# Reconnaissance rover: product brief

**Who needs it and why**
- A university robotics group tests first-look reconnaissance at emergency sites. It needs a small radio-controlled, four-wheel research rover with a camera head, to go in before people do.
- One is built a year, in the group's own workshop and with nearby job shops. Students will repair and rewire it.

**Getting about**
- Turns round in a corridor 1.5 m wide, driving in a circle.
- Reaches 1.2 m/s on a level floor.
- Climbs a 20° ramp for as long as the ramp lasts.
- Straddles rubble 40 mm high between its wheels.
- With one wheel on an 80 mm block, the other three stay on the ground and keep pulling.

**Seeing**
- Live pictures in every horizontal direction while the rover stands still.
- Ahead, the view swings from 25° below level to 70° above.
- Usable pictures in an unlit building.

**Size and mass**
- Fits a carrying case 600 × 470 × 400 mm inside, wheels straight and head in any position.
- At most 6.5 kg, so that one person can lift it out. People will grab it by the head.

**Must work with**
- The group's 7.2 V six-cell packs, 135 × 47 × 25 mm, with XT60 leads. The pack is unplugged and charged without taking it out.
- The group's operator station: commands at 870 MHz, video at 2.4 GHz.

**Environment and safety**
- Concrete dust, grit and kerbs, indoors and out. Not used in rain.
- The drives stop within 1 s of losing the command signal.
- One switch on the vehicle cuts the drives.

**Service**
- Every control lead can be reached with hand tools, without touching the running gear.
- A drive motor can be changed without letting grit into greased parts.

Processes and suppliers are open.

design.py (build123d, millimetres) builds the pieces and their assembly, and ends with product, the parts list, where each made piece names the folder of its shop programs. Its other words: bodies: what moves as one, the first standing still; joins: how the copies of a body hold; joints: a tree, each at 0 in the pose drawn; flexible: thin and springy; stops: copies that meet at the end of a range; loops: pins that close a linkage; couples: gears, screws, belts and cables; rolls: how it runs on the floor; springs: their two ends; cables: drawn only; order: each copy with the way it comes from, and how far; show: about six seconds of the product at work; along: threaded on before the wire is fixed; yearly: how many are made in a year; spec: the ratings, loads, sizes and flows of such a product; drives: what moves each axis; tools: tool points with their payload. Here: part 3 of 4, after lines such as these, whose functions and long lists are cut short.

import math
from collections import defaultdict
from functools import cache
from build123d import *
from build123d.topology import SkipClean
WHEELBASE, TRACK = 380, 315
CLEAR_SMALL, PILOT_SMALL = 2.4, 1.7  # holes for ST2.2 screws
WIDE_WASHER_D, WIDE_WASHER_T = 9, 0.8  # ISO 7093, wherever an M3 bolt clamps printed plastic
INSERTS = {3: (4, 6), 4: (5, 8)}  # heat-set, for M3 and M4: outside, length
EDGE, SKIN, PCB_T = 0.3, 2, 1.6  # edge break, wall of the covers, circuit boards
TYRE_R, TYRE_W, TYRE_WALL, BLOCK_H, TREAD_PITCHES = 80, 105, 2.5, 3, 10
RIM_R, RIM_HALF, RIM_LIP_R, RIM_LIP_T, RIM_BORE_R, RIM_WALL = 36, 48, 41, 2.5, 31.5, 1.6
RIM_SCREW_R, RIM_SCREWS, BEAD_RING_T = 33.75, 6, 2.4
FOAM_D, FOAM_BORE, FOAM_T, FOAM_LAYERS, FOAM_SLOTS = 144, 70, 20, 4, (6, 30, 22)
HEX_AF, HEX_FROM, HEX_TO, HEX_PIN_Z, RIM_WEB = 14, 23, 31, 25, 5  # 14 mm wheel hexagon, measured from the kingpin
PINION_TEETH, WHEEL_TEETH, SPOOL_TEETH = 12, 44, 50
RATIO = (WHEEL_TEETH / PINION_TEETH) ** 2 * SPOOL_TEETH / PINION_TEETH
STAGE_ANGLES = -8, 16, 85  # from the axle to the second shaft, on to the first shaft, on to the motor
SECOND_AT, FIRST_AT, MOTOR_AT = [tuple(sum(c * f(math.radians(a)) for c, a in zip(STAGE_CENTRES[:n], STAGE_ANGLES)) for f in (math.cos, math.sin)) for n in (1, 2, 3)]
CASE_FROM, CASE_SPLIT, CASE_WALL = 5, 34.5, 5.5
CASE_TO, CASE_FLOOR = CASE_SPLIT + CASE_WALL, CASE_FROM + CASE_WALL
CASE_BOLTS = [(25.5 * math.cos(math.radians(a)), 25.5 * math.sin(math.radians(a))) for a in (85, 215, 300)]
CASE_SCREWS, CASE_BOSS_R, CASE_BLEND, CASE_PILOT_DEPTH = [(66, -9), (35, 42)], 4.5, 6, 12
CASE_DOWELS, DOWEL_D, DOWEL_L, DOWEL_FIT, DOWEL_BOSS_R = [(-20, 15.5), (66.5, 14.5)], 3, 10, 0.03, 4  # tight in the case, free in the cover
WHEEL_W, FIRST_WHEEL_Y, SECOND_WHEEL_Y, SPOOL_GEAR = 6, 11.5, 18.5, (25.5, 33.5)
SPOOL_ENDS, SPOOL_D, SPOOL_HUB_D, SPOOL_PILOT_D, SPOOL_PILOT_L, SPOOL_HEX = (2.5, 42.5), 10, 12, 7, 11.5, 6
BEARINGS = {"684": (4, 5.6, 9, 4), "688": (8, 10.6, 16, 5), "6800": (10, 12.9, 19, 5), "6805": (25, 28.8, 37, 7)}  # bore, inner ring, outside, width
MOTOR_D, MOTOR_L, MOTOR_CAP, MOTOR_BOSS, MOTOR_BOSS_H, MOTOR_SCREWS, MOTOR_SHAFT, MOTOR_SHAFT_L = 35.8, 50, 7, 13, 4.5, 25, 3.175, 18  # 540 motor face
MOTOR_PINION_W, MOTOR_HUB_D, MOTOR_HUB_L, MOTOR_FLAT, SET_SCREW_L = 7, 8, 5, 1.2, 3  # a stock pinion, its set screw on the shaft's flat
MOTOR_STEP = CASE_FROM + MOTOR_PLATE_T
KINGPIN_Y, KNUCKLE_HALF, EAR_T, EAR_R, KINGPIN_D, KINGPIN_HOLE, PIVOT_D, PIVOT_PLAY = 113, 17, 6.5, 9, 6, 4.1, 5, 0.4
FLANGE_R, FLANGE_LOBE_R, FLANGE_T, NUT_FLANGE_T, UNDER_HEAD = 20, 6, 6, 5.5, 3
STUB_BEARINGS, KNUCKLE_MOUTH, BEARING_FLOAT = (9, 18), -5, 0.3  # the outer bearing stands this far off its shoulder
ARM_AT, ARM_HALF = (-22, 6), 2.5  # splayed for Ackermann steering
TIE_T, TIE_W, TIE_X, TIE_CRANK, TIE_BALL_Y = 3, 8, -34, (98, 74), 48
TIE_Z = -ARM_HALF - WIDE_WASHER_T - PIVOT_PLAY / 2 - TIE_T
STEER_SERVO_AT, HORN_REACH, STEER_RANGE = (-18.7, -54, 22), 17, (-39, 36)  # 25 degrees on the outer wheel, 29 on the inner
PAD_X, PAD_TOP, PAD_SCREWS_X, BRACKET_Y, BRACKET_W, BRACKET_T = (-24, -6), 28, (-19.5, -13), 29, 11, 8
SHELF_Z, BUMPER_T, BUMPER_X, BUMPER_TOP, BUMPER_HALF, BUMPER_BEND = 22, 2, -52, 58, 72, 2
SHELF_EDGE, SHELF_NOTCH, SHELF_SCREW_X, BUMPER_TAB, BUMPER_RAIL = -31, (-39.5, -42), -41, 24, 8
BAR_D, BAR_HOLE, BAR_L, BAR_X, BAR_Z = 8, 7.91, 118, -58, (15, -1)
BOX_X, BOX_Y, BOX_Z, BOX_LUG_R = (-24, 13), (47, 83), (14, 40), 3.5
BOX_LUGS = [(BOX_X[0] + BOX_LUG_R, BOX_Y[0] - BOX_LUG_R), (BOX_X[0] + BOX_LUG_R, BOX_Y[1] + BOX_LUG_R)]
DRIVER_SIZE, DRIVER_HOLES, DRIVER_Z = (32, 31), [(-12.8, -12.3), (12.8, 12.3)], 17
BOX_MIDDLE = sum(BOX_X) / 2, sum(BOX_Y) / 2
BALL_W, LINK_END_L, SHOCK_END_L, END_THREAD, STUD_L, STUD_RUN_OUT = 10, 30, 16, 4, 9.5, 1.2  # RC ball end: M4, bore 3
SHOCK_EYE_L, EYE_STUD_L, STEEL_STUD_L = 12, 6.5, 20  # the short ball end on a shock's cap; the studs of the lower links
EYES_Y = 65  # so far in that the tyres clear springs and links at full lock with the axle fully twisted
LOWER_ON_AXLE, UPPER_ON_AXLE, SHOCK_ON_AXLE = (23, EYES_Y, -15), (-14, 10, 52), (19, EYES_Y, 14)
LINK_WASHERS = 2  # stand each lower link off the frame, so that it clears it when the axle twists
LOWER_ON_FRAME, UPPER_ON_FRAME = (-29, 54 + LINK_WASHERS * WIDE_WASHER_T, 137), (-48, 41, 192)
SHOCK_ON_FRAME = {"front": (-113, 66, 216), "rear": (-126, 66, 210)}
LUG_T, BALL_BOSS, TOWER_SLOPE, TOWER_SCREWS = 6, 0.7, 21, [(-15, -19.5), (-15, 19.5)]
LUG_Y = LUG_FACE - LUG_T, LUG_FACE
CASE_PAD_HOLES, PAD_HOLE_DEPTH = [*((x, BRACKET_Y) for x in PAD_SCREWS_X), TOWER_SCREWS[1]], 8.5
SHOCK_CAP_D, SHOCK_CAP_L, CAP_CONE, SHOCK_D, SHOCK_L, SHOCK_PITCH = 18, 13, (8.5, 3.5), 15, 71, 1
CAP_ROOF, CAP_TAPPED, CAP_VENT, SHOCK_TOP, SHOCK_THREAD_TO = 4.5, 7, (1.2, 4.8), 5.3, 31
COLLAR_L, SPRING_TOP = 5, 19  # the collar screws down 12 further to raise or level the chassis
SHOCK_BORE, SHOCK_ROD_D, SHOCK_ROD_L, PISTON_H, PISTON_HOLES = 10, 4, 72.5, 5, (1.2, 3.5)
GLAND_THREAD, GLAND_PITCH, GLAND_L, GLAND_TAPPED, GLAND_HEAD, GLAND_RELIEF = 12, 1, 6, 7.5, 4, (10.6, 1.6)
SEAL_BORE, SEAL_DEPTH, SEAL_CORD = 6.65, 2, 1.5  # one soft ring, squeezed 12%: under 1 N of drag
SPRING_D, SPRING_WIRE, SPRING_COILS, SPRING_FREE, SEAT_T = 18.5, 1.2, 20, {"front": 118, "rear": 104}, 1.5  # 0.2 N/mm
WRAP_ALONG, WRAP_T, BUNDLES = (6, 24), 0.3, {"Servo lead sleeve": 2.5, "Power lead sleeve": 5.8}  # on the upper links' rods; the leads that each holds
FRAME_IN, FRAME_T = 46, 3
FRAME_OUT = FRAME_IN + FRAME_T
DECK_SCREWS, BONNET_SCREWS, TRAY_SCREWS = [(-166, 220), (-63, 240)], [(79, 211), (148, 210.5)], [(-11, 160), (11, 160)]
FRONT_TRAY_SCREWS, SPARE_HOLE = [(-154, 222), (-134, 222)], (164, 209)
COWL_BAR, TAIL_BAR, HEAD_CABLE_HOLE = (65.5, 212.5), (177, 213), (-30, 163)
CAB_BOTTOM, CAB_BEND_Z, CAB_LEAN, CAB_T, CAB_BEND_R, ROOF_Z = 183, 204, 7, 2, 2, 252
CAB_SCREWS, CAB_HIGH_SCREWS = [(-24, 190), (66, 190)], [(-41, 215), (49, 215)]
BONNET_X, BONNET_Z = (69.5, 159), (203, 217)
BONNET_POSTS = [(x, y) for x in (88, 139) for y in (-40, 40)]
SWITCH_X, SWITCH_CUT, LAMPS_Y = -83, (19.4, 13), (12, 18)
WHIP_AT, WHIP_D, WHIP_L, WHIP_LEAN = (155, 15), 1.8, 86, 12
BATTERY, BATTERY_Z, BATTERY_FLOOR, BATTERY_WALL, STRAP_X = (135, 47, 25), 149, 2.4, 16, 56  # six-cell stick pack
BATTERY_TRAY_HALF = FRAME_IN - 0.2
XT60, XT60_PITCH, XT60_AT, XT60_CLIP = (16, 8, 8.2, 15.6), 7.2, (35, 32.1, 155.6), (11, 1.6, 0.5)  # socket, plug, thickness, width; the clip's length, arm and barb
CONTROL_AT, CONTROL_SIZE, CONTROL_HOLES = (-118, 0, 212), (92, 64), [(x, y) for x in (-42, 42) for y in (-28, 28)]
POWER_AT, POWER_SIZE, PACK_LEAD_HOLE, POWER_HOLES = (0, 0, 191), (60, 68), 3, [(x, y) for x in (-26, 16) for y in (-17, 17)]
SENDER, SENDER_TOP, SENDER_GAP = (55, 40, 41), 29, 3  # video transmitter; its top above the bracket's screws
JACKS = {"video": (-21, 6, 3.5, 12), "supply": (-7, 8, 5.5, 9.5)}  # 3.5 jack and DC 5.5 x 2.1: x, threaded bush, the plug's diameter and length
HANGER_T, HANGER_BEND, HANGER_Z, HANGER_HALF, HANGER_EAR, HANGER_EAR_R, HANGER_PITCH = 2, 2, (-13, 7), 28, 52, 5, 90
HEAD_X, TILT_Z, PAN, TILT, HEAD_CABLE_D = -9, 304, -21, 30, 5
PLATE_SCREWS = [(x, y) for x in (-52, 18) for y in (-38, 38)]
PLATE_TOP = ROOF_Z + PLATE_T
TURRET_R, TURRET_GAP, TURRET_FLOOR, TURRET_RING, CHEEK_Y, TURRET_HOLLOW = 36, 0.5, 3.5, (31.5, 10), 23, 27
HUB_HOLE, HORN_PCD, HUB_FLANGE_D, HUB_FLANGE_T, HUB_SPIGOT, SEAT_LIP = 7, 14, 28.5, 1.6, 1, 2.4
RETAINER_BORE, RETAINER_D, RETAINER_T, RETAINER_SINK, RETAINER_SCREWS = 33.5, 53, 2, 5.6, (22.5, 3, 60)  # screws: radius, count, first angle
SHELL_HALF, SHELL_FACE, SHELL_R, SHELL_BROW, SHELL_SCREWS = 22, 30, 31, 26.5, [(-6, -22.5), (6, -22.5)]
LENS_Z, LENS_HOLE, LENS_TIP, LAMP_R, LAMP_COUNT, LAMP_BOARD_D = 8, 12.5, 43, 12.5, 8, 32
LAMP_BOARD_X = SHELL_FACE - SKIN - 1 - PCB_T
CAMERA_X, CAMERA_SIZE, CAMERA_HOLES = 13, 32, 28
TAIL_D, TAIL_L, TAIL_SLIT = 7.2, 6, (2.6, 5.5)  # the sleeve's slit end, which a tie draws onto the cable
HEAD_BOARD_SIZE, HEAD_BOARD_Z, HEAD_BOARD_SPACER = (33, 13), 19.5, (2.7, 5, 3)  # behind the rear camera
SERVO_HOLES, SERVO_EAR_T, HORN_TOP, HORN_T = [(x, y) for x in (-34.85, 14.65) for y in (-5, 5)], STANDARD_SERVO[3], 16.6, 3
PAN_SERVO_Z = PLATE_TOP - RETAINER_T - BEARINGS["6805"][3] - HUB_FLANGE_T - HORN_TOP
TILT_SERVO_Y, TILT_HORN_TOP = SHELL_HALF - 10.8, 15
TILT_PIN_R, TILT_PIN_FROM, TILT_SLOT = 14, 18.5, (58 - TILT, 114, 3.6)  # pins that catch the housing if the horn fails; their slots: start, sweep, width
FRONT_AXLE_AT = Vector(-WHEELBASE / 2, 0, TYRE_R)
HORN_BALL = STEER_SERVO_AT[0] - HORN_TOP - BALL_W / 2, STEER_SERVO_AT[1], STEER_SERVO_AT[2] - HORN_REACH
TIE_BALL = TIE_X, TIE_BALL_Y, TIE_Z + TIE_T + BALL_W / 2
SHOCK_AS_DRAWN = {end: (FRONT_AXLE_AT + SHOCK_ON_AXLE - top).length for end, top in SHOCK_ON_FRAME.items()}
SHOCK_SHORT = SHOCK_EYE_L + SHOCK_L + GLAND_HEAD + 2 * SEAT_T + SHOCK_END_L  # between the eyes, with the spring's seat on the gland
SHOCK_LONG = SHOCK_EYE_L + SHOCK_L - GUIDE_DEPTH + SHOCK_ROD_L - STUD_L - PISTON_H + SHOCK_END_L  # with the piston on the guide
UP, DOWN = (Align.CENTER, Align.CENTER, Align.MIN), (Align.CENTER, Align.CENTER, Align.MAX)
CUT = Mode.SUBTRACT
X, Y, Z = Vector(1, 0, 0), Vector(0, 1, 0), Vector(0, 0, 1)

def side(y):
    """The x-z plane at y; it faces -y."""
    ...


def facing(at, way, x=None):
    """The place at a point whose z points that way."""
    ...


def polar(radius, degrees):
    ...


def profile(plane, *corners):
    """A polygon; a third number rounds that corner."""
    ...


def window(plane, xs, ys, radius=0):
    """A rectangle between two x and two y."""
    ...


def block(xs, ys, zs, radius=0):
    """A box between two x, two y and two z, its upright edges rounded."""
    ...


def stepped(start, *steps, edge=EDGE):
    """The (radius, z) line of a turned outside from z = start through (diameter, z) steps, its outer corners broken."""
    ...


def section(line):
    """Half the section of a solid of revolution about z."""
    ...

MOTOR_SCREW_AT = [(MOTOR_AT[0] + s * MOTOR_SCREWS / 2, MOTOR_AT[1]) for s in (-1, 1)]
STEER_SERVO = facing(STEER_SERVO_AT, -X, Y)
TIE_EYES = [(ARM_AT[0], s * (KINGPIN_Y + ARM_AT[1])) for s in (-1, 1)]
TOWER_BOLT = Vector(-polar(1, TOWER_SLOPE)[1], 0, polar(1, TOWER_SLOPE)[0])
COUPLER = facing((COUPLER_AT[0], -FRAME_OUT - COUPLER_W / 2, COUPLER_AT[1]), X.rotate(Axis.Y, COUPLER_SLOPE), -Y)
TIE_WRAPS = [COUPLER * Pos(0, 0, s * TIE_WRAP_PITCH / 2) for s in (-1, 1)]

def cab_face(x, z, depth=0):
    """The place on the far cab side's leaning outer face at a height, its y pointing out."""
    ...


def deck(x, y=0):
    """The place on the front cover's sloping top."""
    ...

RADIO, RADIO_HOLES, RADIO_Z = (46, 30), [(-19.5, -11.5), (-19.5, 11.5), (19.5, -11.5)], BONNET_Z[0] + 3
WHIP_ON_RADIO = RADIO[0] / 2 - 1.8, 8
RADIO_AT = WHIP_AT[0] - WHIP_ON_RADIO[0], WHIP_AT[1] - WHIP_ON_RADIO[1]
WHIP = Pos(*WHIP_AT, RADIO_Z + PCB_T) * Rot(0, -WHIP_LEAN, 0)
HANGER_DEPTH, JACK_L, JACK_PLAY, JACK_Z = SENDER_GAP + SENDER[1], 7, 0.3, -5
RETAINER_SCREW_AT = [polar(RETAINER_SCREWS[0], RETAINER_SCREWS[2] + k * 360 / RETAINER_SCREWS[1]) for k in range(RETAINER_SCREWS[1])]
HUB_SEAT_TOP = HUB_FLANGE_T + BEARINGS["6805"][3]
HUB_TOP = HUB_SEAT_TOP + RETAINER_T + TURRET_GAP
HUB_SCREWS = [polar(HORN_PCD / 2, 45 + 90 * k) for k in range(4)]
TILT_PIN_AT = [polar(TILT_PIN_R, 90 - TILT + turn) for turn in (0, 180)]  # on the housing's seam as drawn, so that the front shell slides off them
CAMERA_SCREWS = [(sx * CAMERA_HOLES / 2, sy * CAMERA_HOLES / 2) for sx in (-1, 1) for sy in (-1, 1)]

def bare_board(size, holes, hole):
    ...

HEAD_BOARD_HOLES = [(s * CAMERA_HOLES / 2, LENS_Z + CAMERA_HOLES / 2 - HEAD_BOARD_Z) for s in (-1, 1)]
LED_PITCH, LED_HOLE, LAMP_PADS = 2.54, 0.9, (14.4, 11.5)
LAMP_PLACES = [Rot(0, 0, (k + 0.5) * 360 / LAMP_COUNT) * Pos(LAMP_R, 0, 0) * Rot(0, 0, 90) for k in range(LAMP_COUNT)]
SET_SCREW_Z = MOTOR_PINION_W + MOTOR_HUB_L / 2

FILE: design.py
@cache
def make_battery():
    with BuildPart() as pack:
        extrude(window(Plane.YZ, (-BATTERY[1] / 2, BATTERY[1] / 2), (0, BATTERY[2]), 10), BATTERY[0] / 2, both=True)
    return pack.part


@cache
def make_battery_strap():
    wide, top = BATTERY[1] / 2 + 0.5 + SKIN, BATTERY[2]
    with BuildPart() as strap:
        for grow, mode in ((1.2, Mode.ADD), (0, CUT)):
            corners = [(wide + grow, -BATTERY_FLOOR - grow), (wide + grow, BATTERY_WALL + grow / 2), (wide - 8 + grow / 2, top + grow)]
            extrude(profile(Plane.YZ, *corners, *[(-y, z) for y, z in corners[::-1]]), 8, both=True, mode=mode)
    return strap.part


def transmitter(socket):
    """In its bracket's frame: a slotted case with a lid seam, two threaded jacks, and a socket for the aerial."""
    ys, top = (-HANGER_DEPTH, -SENDER_GAP), SENDER_TOP
    seam = [(-SENDER[0], -SENDER_GAP - 7), (11, -SENDER_GAP - 7), (13, -SENDER_GAP - 9), (SENDER[0], -SENDER_GAP - 9)]
    with BuildPart() as groove:
        extrude(profile(Plane.XY.offset(top), *seam, *[(x, y - 0.5) for x, y in seam[::-1]]), SENDER[2], dir=-Z)
        extrude(window(side(ys[0]), (0.5 - SENDER[0] / 2, SENDER[0] / 2 - 0.5), (top - SENDER[2] + 0.5, top - 0.5), 1), SENDER[1], dir=Y, mode=CUT)
    with BuildPart() as case:
        add(block((-SENDER[0] / 2, SENDER[0] / 2), ys, (top - SENDER[2], top)))
        fillet(case.edges(), 1.5)
        add(groove.part, mode=CUT)
        with BuildSketch(Plane.XY.offset(top)):
            with Locations(*[(s * x, y) for s in (-1, 1) for x in (16, 20.5) for y in (-18.5, -32)]):
                SlotOverall(11, 1.8, rotation=90)
        extrude(amount=-3, mode=CUT)
        for x, bush, plug, length in JACKS.values():
            with Locations(facing((x, ys[0] - JACK_L, JACK_Z), -Y)):
                Cylinder(bush / 2, JACK_L, align=DOWN)
                Cylinder(plug / 2, length, align=DOWN, mode=CUT)
        with Locations((*socket, top)):
            Cylinder(3, 5, align=DOWN, mode=CUT)
    return case.part


AERIALS = {"left": ((7, -10), Rot(0, 8, 0)), "right": ((-6, -38), Rot(14, 0, 0))}  # the socket, and how the aerial leans


@cache
def make_left_transmitter():
    return transmitter(AERIALS["left"][0])


@cache
def make_right_transmitter():
    return transmitter(AERIALS["right"][0])


def aerial(lean):
    with BuildPart() as rod:
        with Locations(lean):
            add(revolve(profile(Plane.XZ, (0, 0.5), (2.5, 0.5), (2.5, 32), (1.6, 33), (1.6, 51), (2.8, 53), (2.8, 65, 2.5), (0, 65)), Axis.Z, mode=Mode.PRIVATE))
        with Locations((0, 0, -5)):
            Cylinder(3, 7, align=UP)
    return rod.part


@cache
def make_left_aerial():
    return aerial(AERIALS["left"][1])


@cache
def make_right_aerial():
    return aerial(AERIALS["right"][1])


PLUG_BODIES, PLUG_SPOUT = {"video": (8, 14, 9), "supply": (11, 19, 13)}, 9  # diameter, height, height of the lead


def angled_plug(jack):
    (*_, pin, length), (d, height, lead) = JACKS[jack], PLUG_BODIES[jack]
    with BuildPart() as plug:
        Cylinder(pin / 2, length, align=DOWN)
        revolve(profile(Plane.XZ, (0, 0), (d / 2 - 1, 0), (d / 2, 3), (d / 2, height, 2), (0, height)), Axis.Z)
        with Locations(facing((0, 0, lead), X)):
            Cone(d / 2 - 0.6, 2.4, PLUG_SPOUT, align=UP)
    return plug.part


@cache
def make_jack_plug():
    return angled_plug("video")


@cache
def make_supply_plug():
    return angled_plug("supply")


@cache
def make_radio():
    with BuildPart() as radio:
        add(bare_board(RADIO, RADIO_HOLES, CLEAR_SMALL))
        add(block((-14, 14), (-10, 10), (PCB_T, PCB_T + 4)))  # screening can
        add(block((-22, -17), (-6.5, 6.5), (PCB_T, PCB_T + 5)))  # plug socket
        with Locations((*WHIP_ON_RADIO, PCB_T)):  # aerial socket
            Cylinder(1.7, 4, align=UP)
        with Locations(Pos(*WHIP_ON_RADIO, PCB_T) * Rot(0, -WHIP_LEAN, 0)):
            Cylinder(WHIP_D / 2, 5, align=UP, mode=CUT)
    return radio.part


@cache
def make_whip():
    with BuildPart() as whip:
        Cylinder(WHIP_D / 2, WHIP_L + 8, align=UP)
    return whip.part


@cache
def make_camera():
    """z = 0 is the back of its board."""
    with BuildPart() as camera:
        add(bare_board((CAMERA_SIZE, CAMERA_SIZE), CAMERA_SCREWS, CLEAR_SMALL))
        Cylinder(8, LAMP_BOARD_X - CAMERA_X, align=UP)
        with Locations((0, 0, LAMP_BOARD_X - CAMERA_X)):
            Cylinder(6, 8, align=DOWN, mode=CUT)  # M12 x 0.5 lens thread
        add(block((-12, -6), (-4, 4), (-3, 0)))  # plug socket
    return camera.part


@cache
def make_lens():
    """z = 0 is its front."""
    back = LAMP_BOARD_X - 5 - LENS_TIP
    with BuildPart() as lens:
        revolve(profile(Plane.XZ, (0, back), (6, back), (6, -12), (7, -12), (7, -7), (8.5, -7), (8.5, -0.5), (8, 0), (6.8, 0), (4, -1.5), (0, -0.8)), Axis.Z)
        with Locations((0, 0, -4)), PolarLocations(8.6, 16):  # grip
            Box(0.8, 1.2, 6.2, mode=CUT)
    return lens.part


def led(d, height):
    with BuildPart() as lamp:
        revolve(profile(Plane.XZ, (0, 0), (d / 2 + 0.4, 0), (d / 2 + 0.4, 1), (d / 2, 1), (d / 2, height, d / 2 - 0.1), (0, height)), Axis.Z)
        with Locations((-LED_PITCH / 2, 0), (LED_PITCH / 2, 0)):
            Box(0.5, 0.5, 4, align=DOWN)
    return lamp.part


@cache
def make_white_led():
    return led(5, 8.6)


@cache
def make_signal_led():
    return led(3, 5.16)


SWITCH_TABS, ROCKER_TILT = ((0, 7), -20), 10


@cache
def make_switch_housing():
    with BuildPart() as housing:
        add(block((-10.5, 10.5), (-7.5, 7.5), (0, 2), 1))
        chamfer(housing.faces().sort_by(Axis.Z)[-1].edges(), 0.5)
        Box(18.9, 12.7, 12.5, align=DOWN)
        for s in (-1, 1):  # snap wedges
            extrude(profile(Plane.XZ, (s * 9.4, -1.3), (s * 10.15, -2.9), (s * 9.4, -8)), 2.8, both=True)
        with Locations((0, 0, -4.6)):
            Box(16.9, 11.3, 10, align=UP, mode=CUT)
        with Locations(facing((0, 0, 1), Y)):
            Cylinder(0.65, 12.2, mode=CUT)
        with Locations(*[(x, 0, SWITCH_TABS[1]) for x in SWITCH_TABS[0]]):
            Box(0.8, 4.8, 7.5, align=UP)
    return housing.part


@cache
def make_switch_rocker():
    with BuildPart() as rocker:
        with BuildSketch(Plane(Pos(0, 0, 1) * Rot(0, -ROCKER_TILT, 0) * Plane.XZ.location)):
            Circle(8.3)
            Polygon((0, 1.3), (-8.3, 2.76), (-8.3, -2), (8.3, -2), (8.3, 2.76), align=None, mode=Mode.INTERSECT)
        extrude(amount=5.5, both=True)
        with Locations((0, 0, 1)):
            Cylinder(0.6, 12.1, rotation=(90, 0, 0))
    return rocker.part


# ---------------------------------------------------------------- standard parts
SCREW_HEADS = {"ISO4762 M3": (5.5, 3, 5), "ISO7380 M3": (5.7, 1.65, 2.8), "ISO7045 M2": (4, 1.6, 2.6), "ISO7045 M3": (5.6, 2.4, 3.6), "ISO7045 M4": (8, 3.1, 4.9),
               "TAPPING 2.9": (5.5, 2.4, 3.6), "TAPPING 2.2": (4.2, 1.8, 2.8)}  # diameter, height, top
WASHER = 3.2, 7, 0.5


def screw_length(standard):
    return float(standard.rpartition("x")[2])


@cache
def make_screw(standard):
    kind, length = standard.rpartition("x")[0], screw_length(standard)
    d, (head, high, top) = float(kind.split()[1].lstrip("M")), SCREW_HEADS[kind]
    point = [(0.1 * d, -length), (d / 2, 0.8 * d - length)] if "TAPPING" in kind else [(d / 2 - 0.35, -length), (d / 2, 0.35 - length)]
    with BuildPart() as screw:
        revolve(section([*point, (d / 2, 0), (head / 2, 0), (head / 2, {"ISO4762 M3": 2.7, "ISO7380 M3": 0.4}.get(kind, 0.58 * high)), (top / 2, high)]), Axis.Z)
        with BuildSketch(Plane.XY.offset(high)):
            if kind in ("ISO4762 M3", "ISO7380 M3"):
                RegularPolygon(1.25 if kind == "ISO4762 M3" else 1, 6, major_radius=False)
            else:
                Rectangle(0.9 * d, 0.22 * d)
                Rectangle(0.22 * d, 0.9 * d)
        extrude(amount=-0.6 * high, mode=CUT)
    return screw.part


@cache
def make_plate_screw():
    with BuildPart() as screw:
        revolve(section([(0.3, -9.5), (1.45, -7.2), (1.45, -1.35), (2.75, -0.05), (2.75, 0)]), Axis.Z)
        with BuildSketch():
            Rectangle(2.8, 0.7)
            Rectangle(0.7, 2.8)
        extrude(amount=-1, mode=CUT)
    return screw.part


@cache
def make_nut(d, across, hexagon, height):
    with BuildPart() as nut:
        with BuildSketch():
            RegularPolygon(across / 2, 6, major_radius=False)
        extrude(amount=hexagon)
        if height > hexagon:
            Cone(0.49 * across, 0.42 * across, height, align=UP)
        Hole(d / 2)
    return nut.part


@cache
def make_ring(hole, outside, height):
    with BuildPart() as ring:
        Cylinder(outside / 2, height, align=UP)
        Hole(hole / 2)
    return ring.part


def make_inner_ring(size):
    hole, ring, _, width = BEARINGS[size]
    return make_ring(hole, ring, width)


def make_outer_ring(size):
    _, ring, outside, width = BEARINGS[size]
    return make_ring(ring + 0.1, outside, width)


@cache
def make_dowel(d, length):
    with BuildPart() as pin:
        revolve(section(stepped(0, (d, length), edge=0.25)), Axis.Z)
    return pin.part


@cache
def make_set_screw(d, length):
    with BuildPart() as screw:
        revolve(section([(0.38 * d, -length), (d / 2, 0.12 * d - length), (d / 2, 0)]), Axis.Z)
        with BuildSketch():
            RegularPolygon(d / 4, 6, major_radius=False)
        extrude(amount=-0.39 * length, mode=CUT)
    return screw.part


@cache
def make_insert(d):
    with BuildPart() as insert:
        Cylinder(INSERTS[d][0] / 2, INSERTS[d][1], align=DOWN)
        Hole(d / 2)
    return insert.part


@cache
def make_o_ring(inside, cord):
    with BuildPart() as ring:
        Torus((inside + cord) / 2, cord / 2)
    return ring.part


# ---------------------------------------------------------------- places, bodies and the order of assembly
places, bodies = defaultdict(list), defaultdict(list, chassis=[])
joins, joints, loops, couples, stops, springs, drives, rolling, order, cables = ([] for _ in range(10))
AXLES = {"front": Pos(FRONT_AXLE_AT), "rear": Rot(0, 0, 180) * Pos(FRONT_AXLE_AT)}  # the rear axle is the front one turned round
# Screws that enter metal without a lock nut are set with thread locker.
SCREWS = {"Case bolt": "ISO4762 M3x50", "Motor screw": "ISO7380 M3x6", "Frame screw": "ISO7380 M3x10", "Link screw": "ISO7380 M3x20", "Lug bolt": "ISO7380 M3x25", "Shock bolt": "ISO7380 M3x30",
          "Tie bolt": "ISO7380 M3x16", "Ball screw": "ISO7380 M3x14", "Bracket screw": "ISO7380 M3x8", "Cab screw": "ISO7380 M3x6", "Tilt screw": "ISO7045 M2x8", "Screw": "TAPPING 2.9x9.5",
          "Long screw": "TAPPING 2.9x13", "Kingpin screw": "ISO7045 M4x16", "Bumper screw": "TAPPING 2.9x16", "Tower screw": "TAPPING 2.9x25", "Box screw": "TAPPING 2.9x32", "Small screw": "TAPPING 2.2x6.5",
          "Ring screw": "TAPPING 2.2x9.5", "Board screw": "TAPPING 2.2x13", "Hub screw": "ISO7380 M3x18", "Horn screw": "ISO7045 M3x5"}
SERVO_RATINGS = {"rated": 0.83, "peak": 2.5, "speed": 300}


def point(frame, *at):
    return (frame * Pos(*at)).position


def direction(frame, way):
    return point(frame, *way) - frame.position


def copy_of(piece, place, body):
    """Sets a copy of a piece on a body, and gives its name."""
    places[piece].append(place)
    bodies[body].append(name := f"{piece}-{len(places[piece])}")
    return name


def put(copies, way=None, travel=40, **more):
    return {"put": [copies] if isinstance(copies, str) else list(copies), **({} if way is None else {"from": way, "travel": travel}), **more}


def group(name, steps):
    order.append({"group": name, "steps": steps})
    return f"@{name}"


def screwed(piece, seats, body):
    """The steps that drive screws in at these seats, all those of one direction together."""
    rows = defaultdict(list)
    for seat in seats:
        rows[tuple(round(v, 4) for v in direction(seat, Z))].append(copy_of(piece, seat, body))
    return [put(names, way, screw_length(SCREWS[piece]) + 1) for way, names in rows.items()]


def seated(piece, seat, body, travel, gap):
    """A piece that comes straight to its seat, or first into a gap of the axle, from above or from below."""
    copy, way = copy_of(piece, seat, body), direction(seat, Z)
    return put(copy, path=[way * travel, Z * math.copysign(50, seat.position.Z - TYRE_R)]) if gap else put(copy, way, travel)


def nutted(seats, body, piece="Lock nut", travel=8, gap=False):
    return [seated(piece, seat, body, travel, gap) for seat in seats]


def washered(seats, body, travel=4, gap=False):
    """The steps that lay a wide washer on each seat, and the seats on top of the washers."""
    return [seated("Wide washer", seat, body, travel, gap) for seat in seats], [seat * Pos(0, 0, WIDE_WASHER_T) for seat in seats]


def inserted(piece, seats, host, body):
    """The steps that melt inserts into a printed piece."""
    inserts = [copy_of(piece, seat, body) for seat in seats]
    joins.extend([insert, host, "press"] for insert in inserts)
    return [put(insert, direction(seat, Z), 10) for insert, seat in zip(inserts, seats)]


def through_ears(seats, body):
    """Screws with washers, for the wide holes of a servo."""
    return [put([copy_of("Washer", seat, body) for seat in seats], direction(seats[0], Z), 8), *screwed("Screw", [seat * Pos(0, 0, WASHER[2]) for seat in seats], body)]


def bearing(size, place, housing, shaft, slides=False):
    """A ball bearing pressed into a housing and, unless that slides in it, onto a shaft; each is given as (body, copy)."""
    rings = [copy_of(f"Bearing {size} {ring} ring", place, body) for ring, (body, _) in (("outer", housing), ("inner", shaft))]
    joins.extend([ring, seat, "press"] for ring, (_, seat) in zip(rings, [housing] if slides else [housing, shaft]))
    return rings


def hinge(name, on, moves, frame, **more):
    joints.append({"name": name, "type": "hinge", "on": on, "moves": moves, "at": frame.position, "axis": direction(frame, Z), **more})


def along_axle(at, y, turn=0):
    """The place of a gear on the shaft at (x, z), with its first tooth at that angle."""
    return facing((at[0], y, at[1]), Y, (polar(1, turn)[0], 0, polar(1, turn)[1]))

def drive_train(end, axle):
    """Gear case, motor and the three stages; gives the steps."""
    at, spool, second, first, rotor = AXLES[end], *(f"{end} {part}" for part in ("spool", "second shaft", "first shaft", "rotor"))
    out, turns = direction(at, Y), [0]
    for line, teeth in zip(STAGE_ANGLES, (SPOOL_TEETH, WHEEL_TEETH, WHEEL_TEETH)):  # each pinion turns a gap to its wheel's tooth
        turns.append((line + 180 - (180 - teeth * (line - turns[-1])) / PINION_TEETH) % 360)
    case, cover = copy_of("Gear case", at, axle), copy_of("Gear cover", at, axle)
    gear = copy_of("Spool", at * along_axle((0, 0), 0), spool)
    motor_place = at * along_axle(MOTOR_AT, CASE_FROM)
    teeth_y, flat = CASE_FROM + MOTOR_SHAFT_L - MOTOR_HUB_L - MOTOR_PINION_W, turns[3] % (360 / PINION_TEETH) + 90  # the set screw points away from the first wheel
    can, shaft = copy_of("Motor can", motor_place, axle), copy_of("Motor shaft", at * along_axle(MOTOR_AT, CASE_FROM, flat), rotor)
    hub = at * along_axle(MOTOR_AT, teeth_y, flat)
    pinion, set_screw = copy_of("Motor pinion", hub, rotor), copy_of("Set screw", hub * facing((MOTOR_FLAT + SET_SCREW_L, 0, SET_SCREW_Z), X), rotor)
    motor = group(f"{end} motor", [put([can, shaft]), put(pinion, out, 15), put(set_screw, direction(hub, X), 5), put(copy_of("Motor plate", at * side(MOTOR_STEP).location, axle), out, 25),
                                   *screwed("Motor screw", [at * along_axle(p, MOTOR_STEP) for p in MOTOR_SCREW_AT], axle)])
    hinge(f"{end} drive", axle, spool, at * along_axle((0, 0), sum(SPOOL_GEAR) / 2))
    hinge(rotor, axle, rotor, motor_place)
    drives.append({"joint": f"{end} drive", "by": [can, shaft], "rated": 1.0, "peak": 3.8, "speed": round(11000 * 6 / RATIO)})
    in_case, in_cover, shafts, driven, wheel_copy, teeth = [], [], [], f"{end} drive", gear, SPOOL_TEETH
    for body, piece, centre, wheel_y, turn in ((second, "Second pinion shaft", SECOND_AT, SECOND_WHEEL_Y, turns[1]), (first, "First pinion shaft", FIRST_AT, FIRST_WHEEL_Y, turns[2])):
        spindle, wheel = copy_of(piece, at * along_axle(centre, 0, turn), body), copy_of("Gear wheel", at * along_axle(centre, wheel_y, turn), body)
        joins.append([wheel, spindle, "press"])
        hinge(body, axle, body, at * along_axle(centre, wheel_y))
        couples.append({"follows": body, "drive": driven, "ratio": -teeth / PINION_TEETH, "between": [spindle, wheel_copy]})
        shafts.insert(0, put(group(body, [put(spindle), put(wheel, -out, 20)]), out))
        in_case.append(put(bearing("684", at * along_axle(centre, CASE_FLOOR - BEARINGS["684"][3]), (axle, case), (body, spindle), slides=True), out))
        in_cover.append(put(bearing("684", at * along_axle(centre, CASE_SPLIT), (axle, cover), (body, spindle), slides=True), -out, 10))
        driven, wheel_copy, teeth = body, wheel, WHEEL_TEETH
    couples.append({"follows": rotor, "drive": driven, "ratio": -teeth / PINION_TEETH, "between": [pinion, wheel_copy]})
    dowels = [copy_of("Case dowel", at * along_axle(p, CASE_SPLIT - DOWEL_L / 2), axle) for p in CASE_DOWELS]
    joins.extend([dowel, case, "press"] for dowel in dowels)
    steps = [put(case), put(dowels, out, 8), *in_case, put(motor, -out, 25), *screwed("Long screw", [at * facing((x, CASE_FROM, z), -Y) for x, z in CASE_SCREWS], axle), *shafts, put(gear, out),
             put(group(f"{end} gear cover", [put(cover), *in_cover]), out, 15), *screwed("Long screw", [at * along_axle(p, CASE_TO) for p in CASE_SCREWS], axle)]
    steps += [put(bearing("6800", at * along_axle((0, 0), y), (axle, seat), (spool, gear)), out * s, 10) for y, seat, s in ((SPOOL_ENDS[0], case, -1), (SPOOL_ENDS[1] - 5, cover, 1))]
    steps += [put(copy_of("Long axle tube", at, axle), -out, 10), put(copy_of("Short axle tube", at, axle), out, 10)]
    under_heads, heads = washered([at * along_axle(p, CASE_TO + UNDER_HEAD) for p in CASE_BOLTS], axle)
    under_nuts, nuts = washered([at * facing((x, CASE_FROM - NUT_FLANGE_T, z), -Y, X) for x, z in CASE_BOLTS], axle, 8, gap=True)
    clear = out * (screw_length(SCREWS["Case bolt"]) + FLANGE_T - UNDER_HEAD)  # each bolt is laid in between flange and fork
    bolts = [put(copy_of("Case bolt", seat, axle), path=[clear, Z * math.copysign(40, z)]) for seat, (_, z) in zip(heads, CASE_BOLTS)]
    return steps + under_heads + bolts + under_nuts + nutted(nuts, axle)


def side_name(end, s):
    return f"{end} {'right' if (s > 0) == (end == 'front') else 'left'}"


def wheel_end(end, axle, s):
    """Knuckle, stub axle and universal joint at one end of an axle; gives the steps on the axle, and those that mount the wheel."""
    name, kingpin = side_name(end, s), AXLES[end] * Pos(0, s * KINGPIN_Y, 0)
    knuckle, wheel, cross, spool = f"{name} knuckle", f"{name} wheel", f"{name} barrel", f"{end} spool"
    hub = kingpin * facing((0, 0, 0), s * Y, X)
    out, fore, upright = direction(hub, Z), direction(hub, X), hub * facing((0, 0, 0), Y)
    carrier, stub = copy_of("Knuckle", kingpin * Rot(90 - 90 * s, 0, 0), knuckle), copy_of("Stub axle", hub, wheel)
    shaft = copy_of("Short half shaft" if s > 0 else "Long half shaft", hub, spool)
    barrel = copy_of("Joint barrel", hub * facing((0, 0, 0), X, Z), cross)
    pin, hex_pin = copy_of("Joint pin", upright * Pos(0, 0, -7), wheel), copy_of("Hexagon pin", hub * facing((0, -6, HEX_PIN_Z), Y), wheel)
    hexagon = copy_of("Drive hexagon", hub, wheel)
    joins.extend([[pin, stub, "press"], [hex_pin, stub, "press"]])
    hinge(f"{name} kingpin", axle, knuckle, kingpin)
    hinge(cross, spool, cross, hub * facing((0, 0, 0), X))
    hinge(f"{name} cross pin", cross, wheel, upright)
    loops.append({"between": [knuckle, wheel], "at": point(hub, 0, 0, sum(STUB_BEARINGS) / 2), "axis": out})  # the stub axle in its two bearings
    joint = group(f"{name} joint", [put(shaft), put(barrel, fore, 12), put(stub, out, 12), put(pin, direction(upright, Z), 16)])
    rings = [put(bearing("688", hub * Pos(0, 0, z), (knuckle, carrier), (wheel, stub)), out * way, 20) for z, way in zip(STUB_BEARINGS, (-1, 1))]
    inserts = inserted("Kingpin insert", [kingpin * facing(way * KNUCKLE_HALF, way) for way in (Z, -Z)], carrier, knuckle)
    unit = group(f"{name} hub", [put(carrier), *inserts, rings[0], put(copy_of("Bearing spacer", hub, wheel), out, 15), rings[1], put(joint, -out, 55),
                                 put(hex_pin, direction(upright, Z), 16), put(hexagon, out, 25)])
    steps, top = [put(unit, out, 150)], KNUCKLE_HALF + EAR_T + PIVOT_PLAY
    for way in (Z, -Z):
        steps += [put(copy_of("Kingpin bush", kingpin * facing(way * KNUCKLE_HALF, way), knuckle), way, 12), *screwed("Kingpin screw", [kingpin * facing(way * (top + 1), way)], knuckle)]
    centre = hub * Pos(0, 0, TRACK / 2 - KINGPIN_Y)
    rim, tyre = copy_of("Rim", centre, wheel), copy_of("Tyre", centre, wheel)
    foam = [copy_of("Foam ring", centre * Pos(0, 0, (k - FOAM_LAYERS / 2) * FOAM_T), wheel) for k in range(FOAM_LAYERS)]
    joins.extend([*layers, "glue"] for layers in (*zip(foam, foam[1:]), (tyre, rim)))  # the glued beads carry the torque
    rolling.append([f"{end} drive", tyre])
    lined = group(f"{name} tyre", [put(tyre), *(put(ring, out, TYRE_W) for ring in foam)])
    tyred = group(wheel, [put(rim), put(lined, out, TYRE_W), put(copy_of("Bead ring", centre * Pos(0, 0, RIM_HALF), wheel), out, 10),
                          *screwed("Ring screw", [centre * Pos(*polar(RIM_SCREW_R, k * 360 / RIM_SCREWS), RIM_HALF + BEAD_RING_T) for k in range(RIM_SCREWS)], wheel)])
    washer = hub * Pos(0, 0, HEX_TO + RIM_WEB)
    return steps, [put(tyred, out, 70), put(copy_of("Wheel washer", washer, wheel), out, 70), put(copy_of("Wheel nut", washer * Pos(0, 0, 1.6), wheel), out, 70)]


def ball_end_at(piece, at, towards, bolt, body, ball_body):
    """A ball end whose shank points along its link, and its ball, which the bolt clamps."""
    shank = (towards - at).normalized()
    eye = copy_of(piece, facing(at, -shank, shank.cross(bolt)), body)
    return [eye, copy_of(f"{piece} ball", facing(at, bolt), ball_body)]


def link(name, piece, start, finish, sleeves=()):
    """A rod with a ball end on each stud, between two (body, ball centre, bolt axis); gives its group."""
    (first, a, bolt_a), (second, b, bolt_b) = start, finish
    way = (b - a).normalized()
    rod = copy_of(piece, facing(a + way * LINK_END_L, way), name)
    joins.extend([one, rod, "glue"] for one in sleeves)
    studs = [put(copy_of("Link stud", facing(at + out * (STUD_L - LINK_END_L), out), name), out, 12) for at, out in ((a, -way), (b, way)) if piece == "Lower link"]
    return group(name, [put(rod), *studs, *(put(one, way) for one in sleeves), put(ball_end_at("Link end", a, b, bolt_a, name, first), -way, 12), put(ball_end_at("Link end", b, a, bolt_b, name, second), way, 12)])


def ball(name, on, moves, at, axis, **more):
    joints.append({"name": name, "type": "ball", "on": on, "moves": moves, "at": at, "axis": axis, **more})


def ball_loop(a, b, at, axis):
    loops.append({"between": [a, b], "type": "ball", "at": at, "axis": axis})


def servo(joint, pieces, place, turned, on, moves, **ratings):
    """A servo with its horn turned to an angle; gives its group."""
    case, (output, horn) = copy_of(pieces[0], place, on), (copy_of(piece, turned, moves) for piece in pieces[1:])
    drives.append({"joint": joint, "by": [case, output], **ratings})
    fixing = screwed("Horn screw", [turned * Pos(0, 0, HORN_TOP)], moves) if pieces[0] == "Servo case" else []
    return group(f"{joint} servo", [put([case, output]), put(horn, direction(place, Z), 6), *fixing])


def steering(end, axle):
    at, horn, tie, drag = AXLES[end], f"{end} horn", f"{end} tie bar", f"{end} drag link"
    ahead = direction(at, -X)
    unit = servo(f"{end} steering", ("Servo case", "Servo output", "Steering horn"), at * STEER_SERVO, at * STEER_SERVO, axle, horn, **SERVO_RATINGS)
    hinge(f"{end} steering", axle, horn, at * STEER_SERVO * Pos(0, 0, 12), range=STEER_RANGE)
    steps = [put(unit, ahead), *through_ears([at * STEER_SERVO * Pos(x, y, SERVO_EAR_T) for x, y in SERVO_HOLES], axle)]
    knuckles, laid, bolted = [f"{side_name(end, s)} knuckle" for s in (-1, 1)], [], []
    for eye, knuckle in zip(TIE_EYES, knuckles):
        washers, (under, over) = washered([at * facing((*eye, way.Z * ARM_HALF), way) for way in (-Z, Z)], knuckle)
        laid += washers
        bolted += [put(copy_of("Tie bush", under, knuckle), -Z, 6), *screwed("Tie bolt", [under * Pos(0, 0, TIE_T + PIVOT_PLAY + 1)], knuckle), *nutted([over], knuckle)]
    steps += [*laid, put(copy_of("Tie bar", at * Pos(0, 0, TIE_Z), tie), ahead, 70), *bolted]
    hinge(tie, knuckles[0], tie, at * Pos(*TIE_EYES[0], TIE_Z + TIE_T / 2))
    loops.append({"between": [tie, knuckles[1]], "at": point(at, *TIE_EYES[1], TIE_Z + TIE_T / 2), "axis": Z})
    a, b = point(at, *HORN_BALL), point(at, *TIE_BALL)
    steps.append(put(link(drag, "Drag link", (horn, a, ahead), (tie, b, Z)), ahead))
    ball(drag, horn, drag, a, ahead)
    ball_loop(drag, tie, b, Z)
    return steps + screwed("Ball screw", [facing(a + ahead * BALL_W / 2, ahead)], horn) + screwed("Ball screw", [Pos(b + Z * BALL_W / 2)], tie)


def axle_fittings(end, axle):
    """Link tower, driver, bumper."""
    at = AXLES[end]
    ahead, out, board = direction(at, -X), direction(at, Y), at * Pos(*BOX_MIDDLE, DRIVER_Z)
    steps = [put(copy_of("Link tower", at, axle), Z), *screwed("Long screw", [at * Pos(x, y, PAD_TOP + 5) for x, y in TOWER_SCREWS], axle),
             put(copy_of("Driver board", board, axle), Z), *screwed("Small screw", [board * Pos(x, y, PCB_T) for x, y in DRIVER_HOLES], axle),
             put(copy_of("Driver box", at, axle), Z), *screwed("Box screw", [at * Pos(x, y, BOX_Z[1] - 1) for x, y in BOX_LUGS], axle)]
    brackets = [copy_of("Bumper bracket", at * Pos(0, s * BRACKET_Y, 0), axle) for s in (-1, 1)]
    bars = [copy_of("Bumper bar", at * facing((BAR_X, 0, z), Y), axle) for z in BAR_Z]
    joins.extend([bar, bracket, "press"] for bar in bars for bracket in brackets)  # knurled where they enter last
    bumper = group(f"{end} bumper", [put(copy_of("Bumper", at, axle)), put(brackets, -ahead, 50), put(bars, out, BAR_L),
                                     *screwed("Long screw", [at * Pos(SHELF_SCREW_X, s * BRACKET_Y, SHELF_Z + BUMPER_T + 3) for s in (-1, 1)], axle)])
    return steps + [put(bumper, Z, 60), *screwed("Bumper screw", [at * Pos(x, s * BRACKET_Y, PAD_TOP + BRACKET_T) for x, _ in CASE_PAD_HOLES[:2] for s in (-1, 1)], axle)]


def shock(end, s, top, foot, bolt):
    """An oil shock between two ball centres; gives its group."""
    name, length = f"{side_name(end, s)} shock", SHOCK_AS_DRAWN[end]
    rod_body, up = f"{name} rod", (top - foot).normalized()
    upper, lower = facing(top, up) * Pos(0, 0, -SHOCK_EYE_L), facing(foot, up) * Pos(0, 0, SHOCK_END_L)
    body, gland = copy_of("Shock body", upper, name), copy_of("Shock gland", upper * Pos(0, 0, -SHOCK_L), name)
    guide = copy_of("Rod guide", upper * Pos(0, 0, GLAND_L - SHOCK_L), name)
    seal = copy_of("Rod seal", upper * Pos(0, 0, GLAND_L - SHOCK_L - SEAL_DEPTH / 2), name)
    collar, bladder, cap = copy_of("Spring collar", upper, name), copy_of("Bladder", upper * Pos(0, 0, -SHOCK_TOP), name), copy_of("Shock cap", upper, name)
    rod, seat = copy_of("Shock rod", lower * Pos(0, 0, -STUD_L), rod_body), copy_of("Spring seat", lower, rod_body)
    piston = copy_of("Shock piston", lower * Pos(0, 0, SHOCK_ROD_L - STUD_L - PISTON_H), rod_body)
    spring = copy_of(f"{end.title()} spring", lower * Pos(0, 0, SEAT_T), rod_body)
    ball(f"{name} eye", "chassis", name, top, bolt)
    joints.append({"name": name, "type": "slide", "on": name, "moves": rod_body, "at": point(upper, 0, 0, -SHOCK_L), "axis": up, "range": [length - SHOCK_LONG, length - SHOCK_SHORT], "lifted": True})
    stops.extend([{"joint": name, "at": length - SHOCK_LONG, "between": [piston, guide]}, {"joint": name, "at": length - SHOCK_SHORT, "between": [seat, gland]}])
    ball_loop(rod_body, f"{end} axle", foot, bolt)
    springs.append({"copy": spring, "from": [rod_body, point(lower, 0, 0, SEAT_T)], "to": [name, point(upper, 0, 0, -SPRING_TOP)]})
    plunger = group(f"{name} plunger", [put(rod), put(piston, up, 8)])
    cartridge = group(f"{name} gland", [put(gland), put(seal, up, 6), put(copy_of("Gland seal", upper * Pos(0, 0, GLAND_RELIEF[1] / 2 - SHOCK_L), name), up, 10)])
    return group(name, [put(body), put(plunger, -up, SHOCK_L), put(guide, -up, 50), put(cartridge, -up, 50), put(collar, up, 20), put(bladder, up, 12), put(cap, up, 12),
                        put(spring, -up, 110), put(seat, -up, 12),
                        put(ball_end_at("Shock end", foot, top, bolt, rod_body, f"{end} axle"), -up, 12), put(ball_end_at("Shock eye", top, foot, bolt, name, "chassis"), up, 12)])


SLEEVE_ON = dict(zip((-1, 1), BUNDLES))  # the servo's side of an axle, and the driver's


def upper_rod(end, s):
    """The axle's end of an upper link's rod: z runs along it, and x down and out to its leads."""
    foot, top = (Vector(x, s * y, z) for x, y, z in (UPPER_ON_AXLE, Vector(UPPER_ON_FRAME) - FRONT_AXLE_AT))
    way = (top - foot).normalized()
    return AXLES[end] * facing(foot + way * LINK_END_L, way, way.cross(Vector(0, 0.7 * s, -1)).cross(way))


def on_lug(p, out, axle):
    """The washers on both faces of an axle's lug, and the bolt and nut that clamp a ball to it."""
    outer, _ = washered([facing(p - out * (BALL_W / 2 + WIDE_WASHER_T), out)], axle)
    inner, on_inner = washered([facing(p - out * (EYES_Y - LUG_Y[0]), -out)], axle, 2, gap=True)
    return outer + inner, screwed("Lug bolt", [facing(p + out * BALL_W / 2, out)], axle) + nutted(on_inner, axle, travel=7, gap=True)


def suspension(end):
    """Gives the steps that hang the upper links on the chassis, those that lay the washers on the link tower, and those that bolt the axle to links and shocks."""
    at, axle, turned = AXLES[end], f"{end} axle", Rot(0, 0, 0 if end == "front" else 180)
    hang, inner_bolts, on_tower, bolt_on, tower_bolt = [], [], [], [], direction(AXLES[end], TOWER_BOLT)
    for s in (-1, 1):
        name, out = side_name(end, s), direction(at, s * Y)
        mirrored = lambda frame, p: point(frame, p[0], s * p[1], p[2])
        a, b, upper = mirrored(turned, UPPER_ON_FRAME), mirrored(at, UPPER_ON_AXLE), f"{name} upper link"
        sleeves = [copy_of(SLEEVE_ON[s], upper_rod(end, s), upper)]
        hang.append(put(link(upper, "Upper link", ("chassis", a, out), (axle, b, tower_bolt), sleeves), (b - a).normalized(), 60))
        inner_bolts += screwed("Link screw", [facing(a + out * (BALL_W / 2 + FRAME_T), out)], "chassis")
        on_tower += washered([facing(b - tower_bolt * (BALL_W / 2 + WIDE_WASHER_T), tower_bolt)], axle)[0]
        bolt_on += screwed("Tower screw", [facing(b + tower_bolt * BALL_W / 2, tower_bolt)], axle)
        ball(upper, "chassis", upper, a, out)
        ball(axle, upper, axle, b, tower_bolt) if s < 0 else ball_loop(upper, axle, b, tower_bolt)
        a, b, lower = mirrored(turned, LOWER_ON_FRAME), mirrored(at, LOWER_ON_AXLE), f"{name} lower link"
        washers, bolt = on_lug(b, out, axle)
        on_frame = a - out * (LOWER_ON_FRAME[1] - FRAME_OUT)
        washers += washered([facing(on_frame + out * k * WIDE_WASHER_T, out) for k in range(LINK_WASHERS)], "chassis")[0]
        bolt_on += [*washers, put(link(lower, "Lower link", ("chassis", a, out), (axle, b, out)), out), *screwed("Link screw", [facing(a + out * BALL_W / 2, out)], "chassis"),
                    *nutted([facing(on_frame - out * FRAME_T, -out)], "chassis"), *bolt]
        ball(lower, "chassis", lower, a, out)
        ball_loop(lower, axle, b, out)
        top, foot = mirrored(turned, SHOCK_ON_FRAME[end]), mirrored(at, SHOCK_ON_AXLE)
        on_frame = facing(top - out * (SHOCK_ON_FRAME[end][1] - FRAME_OUT), out)
        inner_bolts += screwed("Shock bolt", [on_frame * facing((0, 0, -FRAME_T), -Z)], "chassis")
        washers, bolt = on_lug(foot, out, axle)
        bolt_on += [*washers, put(copy_of("Shock standoff", on_frame, "chassis"), out, 30), put(shock(end, s, top, foot, out), out, 20), *nutted([facing(top + out * BALL_W / 2, out)], "chassis"), *bolt]
    member = copy_of("Upper cross member", turned * facing((UPPER_ON_FRAME[0], 0, UPPER_ON_FRAME[2]), Y), "chassis")
    return [*hang, put(member, Z, 70), *inner_bolts], on_tower, bolt_on


def outside_frames(holes, y=FRAME_OUT):
    return [facing((x, s * y, z), s * Y) for s in (-1, 1) for x, z in holes]


def ladder():
    """Side frames, their two bars and their grommets."""
    left, right = (copy_of("Side frame", Pos(0, y, 0), "chassis") for y in (-FRAME_OUT, FRAME_IN))
    bars = [copy_of(piece, facing((x, 0, z), Y), "chassis") for piece, (x, z) in (("Cowl bar", COWL_BAR), ("Tail bar", TAIL_BAR))]
    grommets = [put(copy_of("Grommet", seat, "chassis"), direction(seat, Z), 10) for seat in outside_frames([HEAD_CABLE_HOLE], FRAME_IN)]
    joins.extend([*step["put"], frame, "snap"] for step, frame in zip(grommets, (left, right)))
    return [put(left), put(bars, Y), put(right, Y), *screwed("Frame screw", outside_frames([COWL_BAR, TAIL_BAR]), "chassis"), *grommets]


def battery():
    """The pack is strapped into its tray, which goes up between the frames. It is unplugged and charged in place, from below."""
    tray, pair = copy_of("Battery tray", Pos(), "chassis"), [copy_of(piece, Pos(XT60_AT), "chassis") for piece in ("Battery socket", "Battery plug")]
    joins.append([pair[0], tray, "snap"])
    straps = [put(copy_of("Battery strap", Pos(s * STRAP_X, 0, BATTERY_Z), "chassis"), in_place="wound") for s in (-1, 1)]
    unit = group("battery", [put(tray), *inserted("Tray insert", outside_frames(TRAY_SCREWS, BATTERY_TRAY_HALF), tray, "chassis"), put(copy_of("Battery", Pos(0, 0, BATTERY_Z), "chassis"), Z), *straps])
    return [put(unit, -Z, 50), *screwed("Frame screw", outside_frames(TRAY_SCREWS), "chassis"), put(pair, -Z, 25)]


def on_board(piece, place, holes, **path):
    return [put(copy_of(piece, place, "chassis"), None if path else Z, **path), *screwed("Small screw", [place * Pos(x, y, PCB_T) for x, y in holes], "chassis")]


def front_lid():
    """The front cover with switch and lamps; every lead is plugged into the control board before it goes on."""
    lid, normal = copy_of("Front cover", Pos(), "chassis"), direction(deck(0), Z)
    housing, rocker = copy_of("Switch housing", deck(SWITCH_X), "chassis"), copy_of("Switch rocker", deck(SWITCH_X) * Pos(0, 0, 1) * Rot(0, 2 * ROCKER_TILT, 0) * Pos(0, 0, -1), "rocker")
    lamps = [copy_of(colour, deck(SWITCH_X, y) * Pos(0, 0, -SKIN - 2), "chassis") for colour, y in zip(("Green lamp", "Red lamp"), LAMPS_Y)]
    joins.extend([[housing, lid, "snap"], *([lamp, lid, "glue"] for lamp in lamps)])
    hinge("switch", "chassis", "rocker", deck(SWITCH_X) * facing((0, 0, 1), Y), range=[-2 * ROCKER_TILT, 0], holds_by=[housing, rocker])
    front = group("front cover", [put(lid), put([housing, rocker], normal, 25), put(lamps, -normal, 45)])
    return [put(front, Z, 60), *screwed("Screw", outside_frames(DECK_SCREWS), "chassis")]


def covers():
    """The open front tray, the rear cover and the cab with what they hold, and the cab sides."""
    front = group("control", [put(copy_of("Front tray", Pos(), "chassis")), *on_board("Control board", Pos(CONTROL_AT), CONTROL_HOLES)])
    steps = [put(copy_of("Rear tray", Pos(), "chassis")), *on_board("Radio", Pos(*RADIO_AT, RADIO_Z), RADIO_HOLES)]
    whip = copy_of("Whip aerial", WHIP, "chassis")
    joins.append([whip, "Radio-1", "press"])  # plugged into a sprung socket
    rear = group("rear cover", [*steps, put(copy_of("Rear cover", Pos(), "chassis"), Z), put(whip, direction(WHIP, Z), 15),
                                *screwed("Screw", [facing((x, y, BONNET_Z[0] - SKIN), -Z) for x, y in BONNET_POSTS], "chassis")])
    cab = group("cab", [put(copy_of("Cab cover", Pos(), "chassis")), *on_board("Power board", Pos(POWER_AT), POWER_HOLES, path=[(0, 0, 28), (-17, 0, 0), (0, 0, 45)])])
    return [put([front, rear], Z, 60), *screwed("Screw", outside_frames(FRONT_TRAY_SCREWS + BONNET_SCREWS), "chassis"), put(cab, Z, 80),
            put(copy_of("Left cab side", Pos(), "chassis"), -Y), put(copy_of("Right cab side", Pos(), "chassis"), Y)]


HANGERS = {"left": Pos(sum(x for x, _ in CAB_SCREWS) / 2, -FRAME_OUT - CAB_T, CAB_SCREWS[0][1]), "right": cab_face(sum(x for x, _ in CAB_HIGH_SCREWS) / 2, CAB_HIGH_SCREWS[0][1]) * Rot(0, 0, 180)}
PLUG_TURNS = {"left": {"video": 160, "supply": 10}, "right": {"video": -65, "supply": 10}}
JACK_PIECES = {"video": ("Jack nut", "Jack plug"), "supply": ("Supply nut", "Supply plug")}


def plug_place(hand, jack):
    return HANGERS[hand] * facing((JACKS[jack][0], -HANGER_DEPTH - JACK_L, JACK_Z), -Y, X) * Rot(0, 0, PLUG_TURNS[hand][jack])


def transmitters():
    steps = []
    for hand, at in HANGERS.items():
        out, top = direction(at, -Y), direction(at, Z)
        case, rod = copy_of(f"{hand.title()} transmitter", at, "chassis"), copy_of(f"{hand.title()} aerial", at * Pos(*AERIALS[hand][0], SENDER_TOP), "chassis")
        unit = [put([case, rod]), put(copy_of("Transmitter bracket", at, "chassis"), out, 50)]
        for jack, (nut, _) in JACK_PIECES.items():
            unit += nutted([at * facing((JACKS[jack][0], -HANGER_DEPTH - HANGER_T, JACK_Z), -Y, Z)], "chassis", nut)
        plugs = [copy_of(plug, plug_place(hand, jack), "chassis") for jack, (_, plug) in JACK_PIECES.items()]
        joins.extend([plug, case, "press"] for plug in plugs)  # the jack's contact springs hold the plug
        front, back = (at * facing((s * HANGER_PITCH / 2, -HANGER_T, 0), -Y) for s in (-1, 1))
        steps += [put(group(f"{hand} transmitter", unit), out), *screwed("Long screw", [front], "chassis"), *screwed("Bracket screw" if hand == "left" else "Long screw", [back], "chassis"), put(plugs, out, 15)]
    low = outside_frames(CAB_SCREWS, FRAME_OUT + CAB_T)[2:]
    return steps + screwed("Long screw", low[:1], "chassis") + screwed("Cab screw", low[1:], "chassis")


TURRET_AT = Pos(HEAD_X, 0, TILT_Z) * Rot(0, 0, PAN)
HOUSING_AT = TURRET_AT * Rot(0, TILT, 0)
TILT_SERVO = facing((0, TILT_SERVO_Y, 0), Y, Z)
PAN_SERVO = Pos(HEAD_X, 0, PAN_SERVO_Z)
HEAD_BOARD = HOUSING_AT * facing((CAMERA_X - HEAD_BOARD_SPACER[2], 0, HEAD_BOARD_Z), -X, -Y)
TILT_SLEEVE = TURRET_AT * facing((0, SKIN - SHELL_HALF, 0), -Y, X)


def eye_place(s, depth):
    """On the axis of the front (-1) or the rear camera; y is up in both."""
    return HOUSING_AT * facing((s * depth, 0, LENS_Z), s * X, s * Y)


def half_housing(s, name):
    """The steps that fit a shell with its lamps and camera; the rear camera's upper screws also carry the head board."""
    looks, seat = direction(HOUSING_AT, s * X), eye_place(s, LAMP_BOARD_X)
    board, leds = copy_of("Lamp board", seat, "housing"), [copy_of("White LED", seat * place * Pos(0, 0, PCB_T), "housing") for place in LAMP_PLACES]
    joins.extend([lamp, board, "solder"] for lamp in leds)
    steps = [put(copy_of(name, HOUSING_AT, "housing")), put(group(f"{name.lower()} lamps", [put(board), put(leds, looks, 5)]), -looks), put(copy_of("Camera", eye_place(s, CAMERA_X), "housing"), -looks),
             *screwed("Small screw", [eye_place(s, CAMERA_X) * facing((x, y, 0), -Z) for x, y in CAMERA_SCREWS if s < 0 or y < 0], "housing")]
    if s > 0:
        steps += [put([copy_of("Board spacer", HEAD_BOARD * Pos(x, y, -HEAD_BOARD_SPACER[2]), "housing") for x, y in HEAD_BOARD_HOLES], -looks, 20), put(copy_of("Head board", HEAD_BOARD, "housing"), -looks, 20),
                  *screwed("Board screw", [HEAD_BOARD * Pos(x, y, PCB_T) for x, y in HEAD_BOARD_HOLES], "housing")]
    return steps + [put(copy_of("Lens", eye_place(s, LENS_TIP), "housing"), looks, 25)]


def head():
    """The rear shell goes between the cheeks open and without the head's lead. The lead's small plug then passes the cheek's hole, and the sleeve, which is captive on the lead,
    is pressed in behind it and tied; the front shell is plugged in and closed last."""
    ahead, far, turned = direction(HOUSING_AT, -X), direction(TURRET_AT, Y), Rot(0, 0, PAN)
    front = group("front camera shell", half_housing(-1, "Front camera shell"))
    tilt_unit = servo("tilt", ("Tilt servo case", "Tilt servo output", "Tilt horn"), HOUSING_AT * TILT_SERVO, TURRET_AT * TILT_SERVO, "housing", "turret", rated=0.06, peak=0.18, speed=600)
    rear = group("rear camera shell", [*half_housing(1, "Rear camera shell"), put(tilt_unit, ahead, 20)])
    plate = copy_of("Head plate", Pos(HEAD_X, 0, ROOF_Z), "chassis")
    pan_unit = servo("pan", ("Servo case", "Servo output", "Pan horn"), PAN_SERVO, PAN_SERVO * turned, "chassis", "turret", **SERVO_RATINGS)
    hub_place = PAN_SERVO * turned * Pos(0, 0, HORN_TOP)
    hub, turret = copy_of("Pan hub", hub_place, "turret"), copy_of("Turret", TURRET_AT, "turret")
    pivot, tie = copy_of("Tilt sleeve", TILT_SLEEVE, "turret"), copy_of("Sleeve tie", TILT_SLEEVE * Pos(0, 0, -TAIL_L / 2 - 0.5) * Rot(0, 0, -90), "turret")
    joins.extend([[pivot, turret, "press"], [tie, pivot, "tie"]])
    pins = [copy_of("Tilt pin", TURRET_AT * facing((x, TILT_PIN_FROM, z), Y), "turret") for x, z in TILT_PIN_AT]
    joins.extend([pin, turret, "press"] for pin in pins)
    hinge("pan", "chassis", "turret", hub_place * Pos(0, 0, (HUB_FLANGE_T + HUB_SEAT_TOP) / 2), range=[-90 - PAN, 90 - PAN])
    hinge("tilt", "turret", "housing", TURRET_AT * facing((0, 0, 0), Y), range=[-30 - TILT, 80 - TILT])
    pan_bearing = group("pan bearing", [put(hub), put(bearing("6805", hub_place * Pos(0, 0, HUB_FLANGE_T), ("chassis", plate), ("turret", hub)), Z, 14)])
    unit = group("head", [put(plate), put(pan_bearing, Z, 15), put(copy_of("Bearing retainer", Pos(HEAD_X, 0, PLATE_TOP - RETAINER_T), "chassis"), Z, 10),
                          put([copy_of("Plate screw", Pos(HEAD_X + x, y, PLATE_TOP), "chassis") for x, y in RETAINER_SCREW_AT], Z, 12),
                          put(pan_unit, -Z, 25), *through_ears([PAN_SERVO * facing((x, y, 0), -Z) for x, y in SERVO_HOLES], "chassis"), put(copy_of("Pan collar", hub_place, "turret"), Z, 8),
                          put(turret, Z, 10), *screwed("Hub screw", [hub_place * Pos(x, y, HUB_TOP + TURRET_FLOOR) for x, y in HUB_SCREWS], "turret"),
                          put(rear, Z, 80), put(pivot, -far, 25), put(tie, in_place="tied"), *screwed("Tilt screw", [TURRET_AT * facing((0, TILT_SERVO_Y + TILT_HORN_TOP + 4, 0), Y)], "turret"),
                          put(pins, far, 20), put(front, ahead, 50), *screwed("Long screw", [HOUSING_AT * facing((-5, y, z), -X) for y, z in SHELL_SCREWS], "housing")])
    coupler, ties = copy_of("Coupler", COUPLER, "chassis"), [copy_of("Cable tie", place, "chassis") for place in TIE_WRAPS]
    joins.extend([tie, held, "tie"] for tie in ties for held in ("Side frame-1", coupler))
    return [put(unit, Z, 60), put([copy_of("Plate screw", Pos(x, y, PLATE_TOP), "chassis") for x, y in PLATE_SCREWS], Z, 12), put(coupler, -Y, 20), *(put(tie, in_place="tied") for tie in ties)]


def lay_out():
    steps, wheels = ladder(), []
    for end in AXLES:
        hang, on_tower, bolts = suspension(end)
        axle = f"{end} axle"
        build = drive_train(end, axle)
        for s in (-1, 1):
            hub_steps, wheel_steps = wheel_end(end, axle, s)
            build, wheels = build + hub_steps, wheels + wheel_steps
        build += steering(end, axle) + axle_fittings(end, axle) + on_tower
        steps += hang + [put(group(axle, build), direction(AXLES[end], -TOWER_BOLT), 100), *bolts]
    order.extend(steps + covers() + transmitters() + head() + front_lid() + wheels + battery())

# ---------------------------------------------------------------- cables
# The way of each cable between its ends: points on its axle (in the axle's frame), and points on the chassis. From one to the other it follows an upper link.
SERVO_LOOP = [(4, -35, 25), (-3, -28, 35), (-15, -23, 39), (-31, -21, 38), (-38, -30, 38), (-34, -40, 40), (-23, -42, 44), (-9, -32, 44), (3, -28, 44)]
SIGNAL_LOOP = [(-10, 72, 47), (-18, 54, 62), (-14, 38, 60), (-1, 29, 54)]
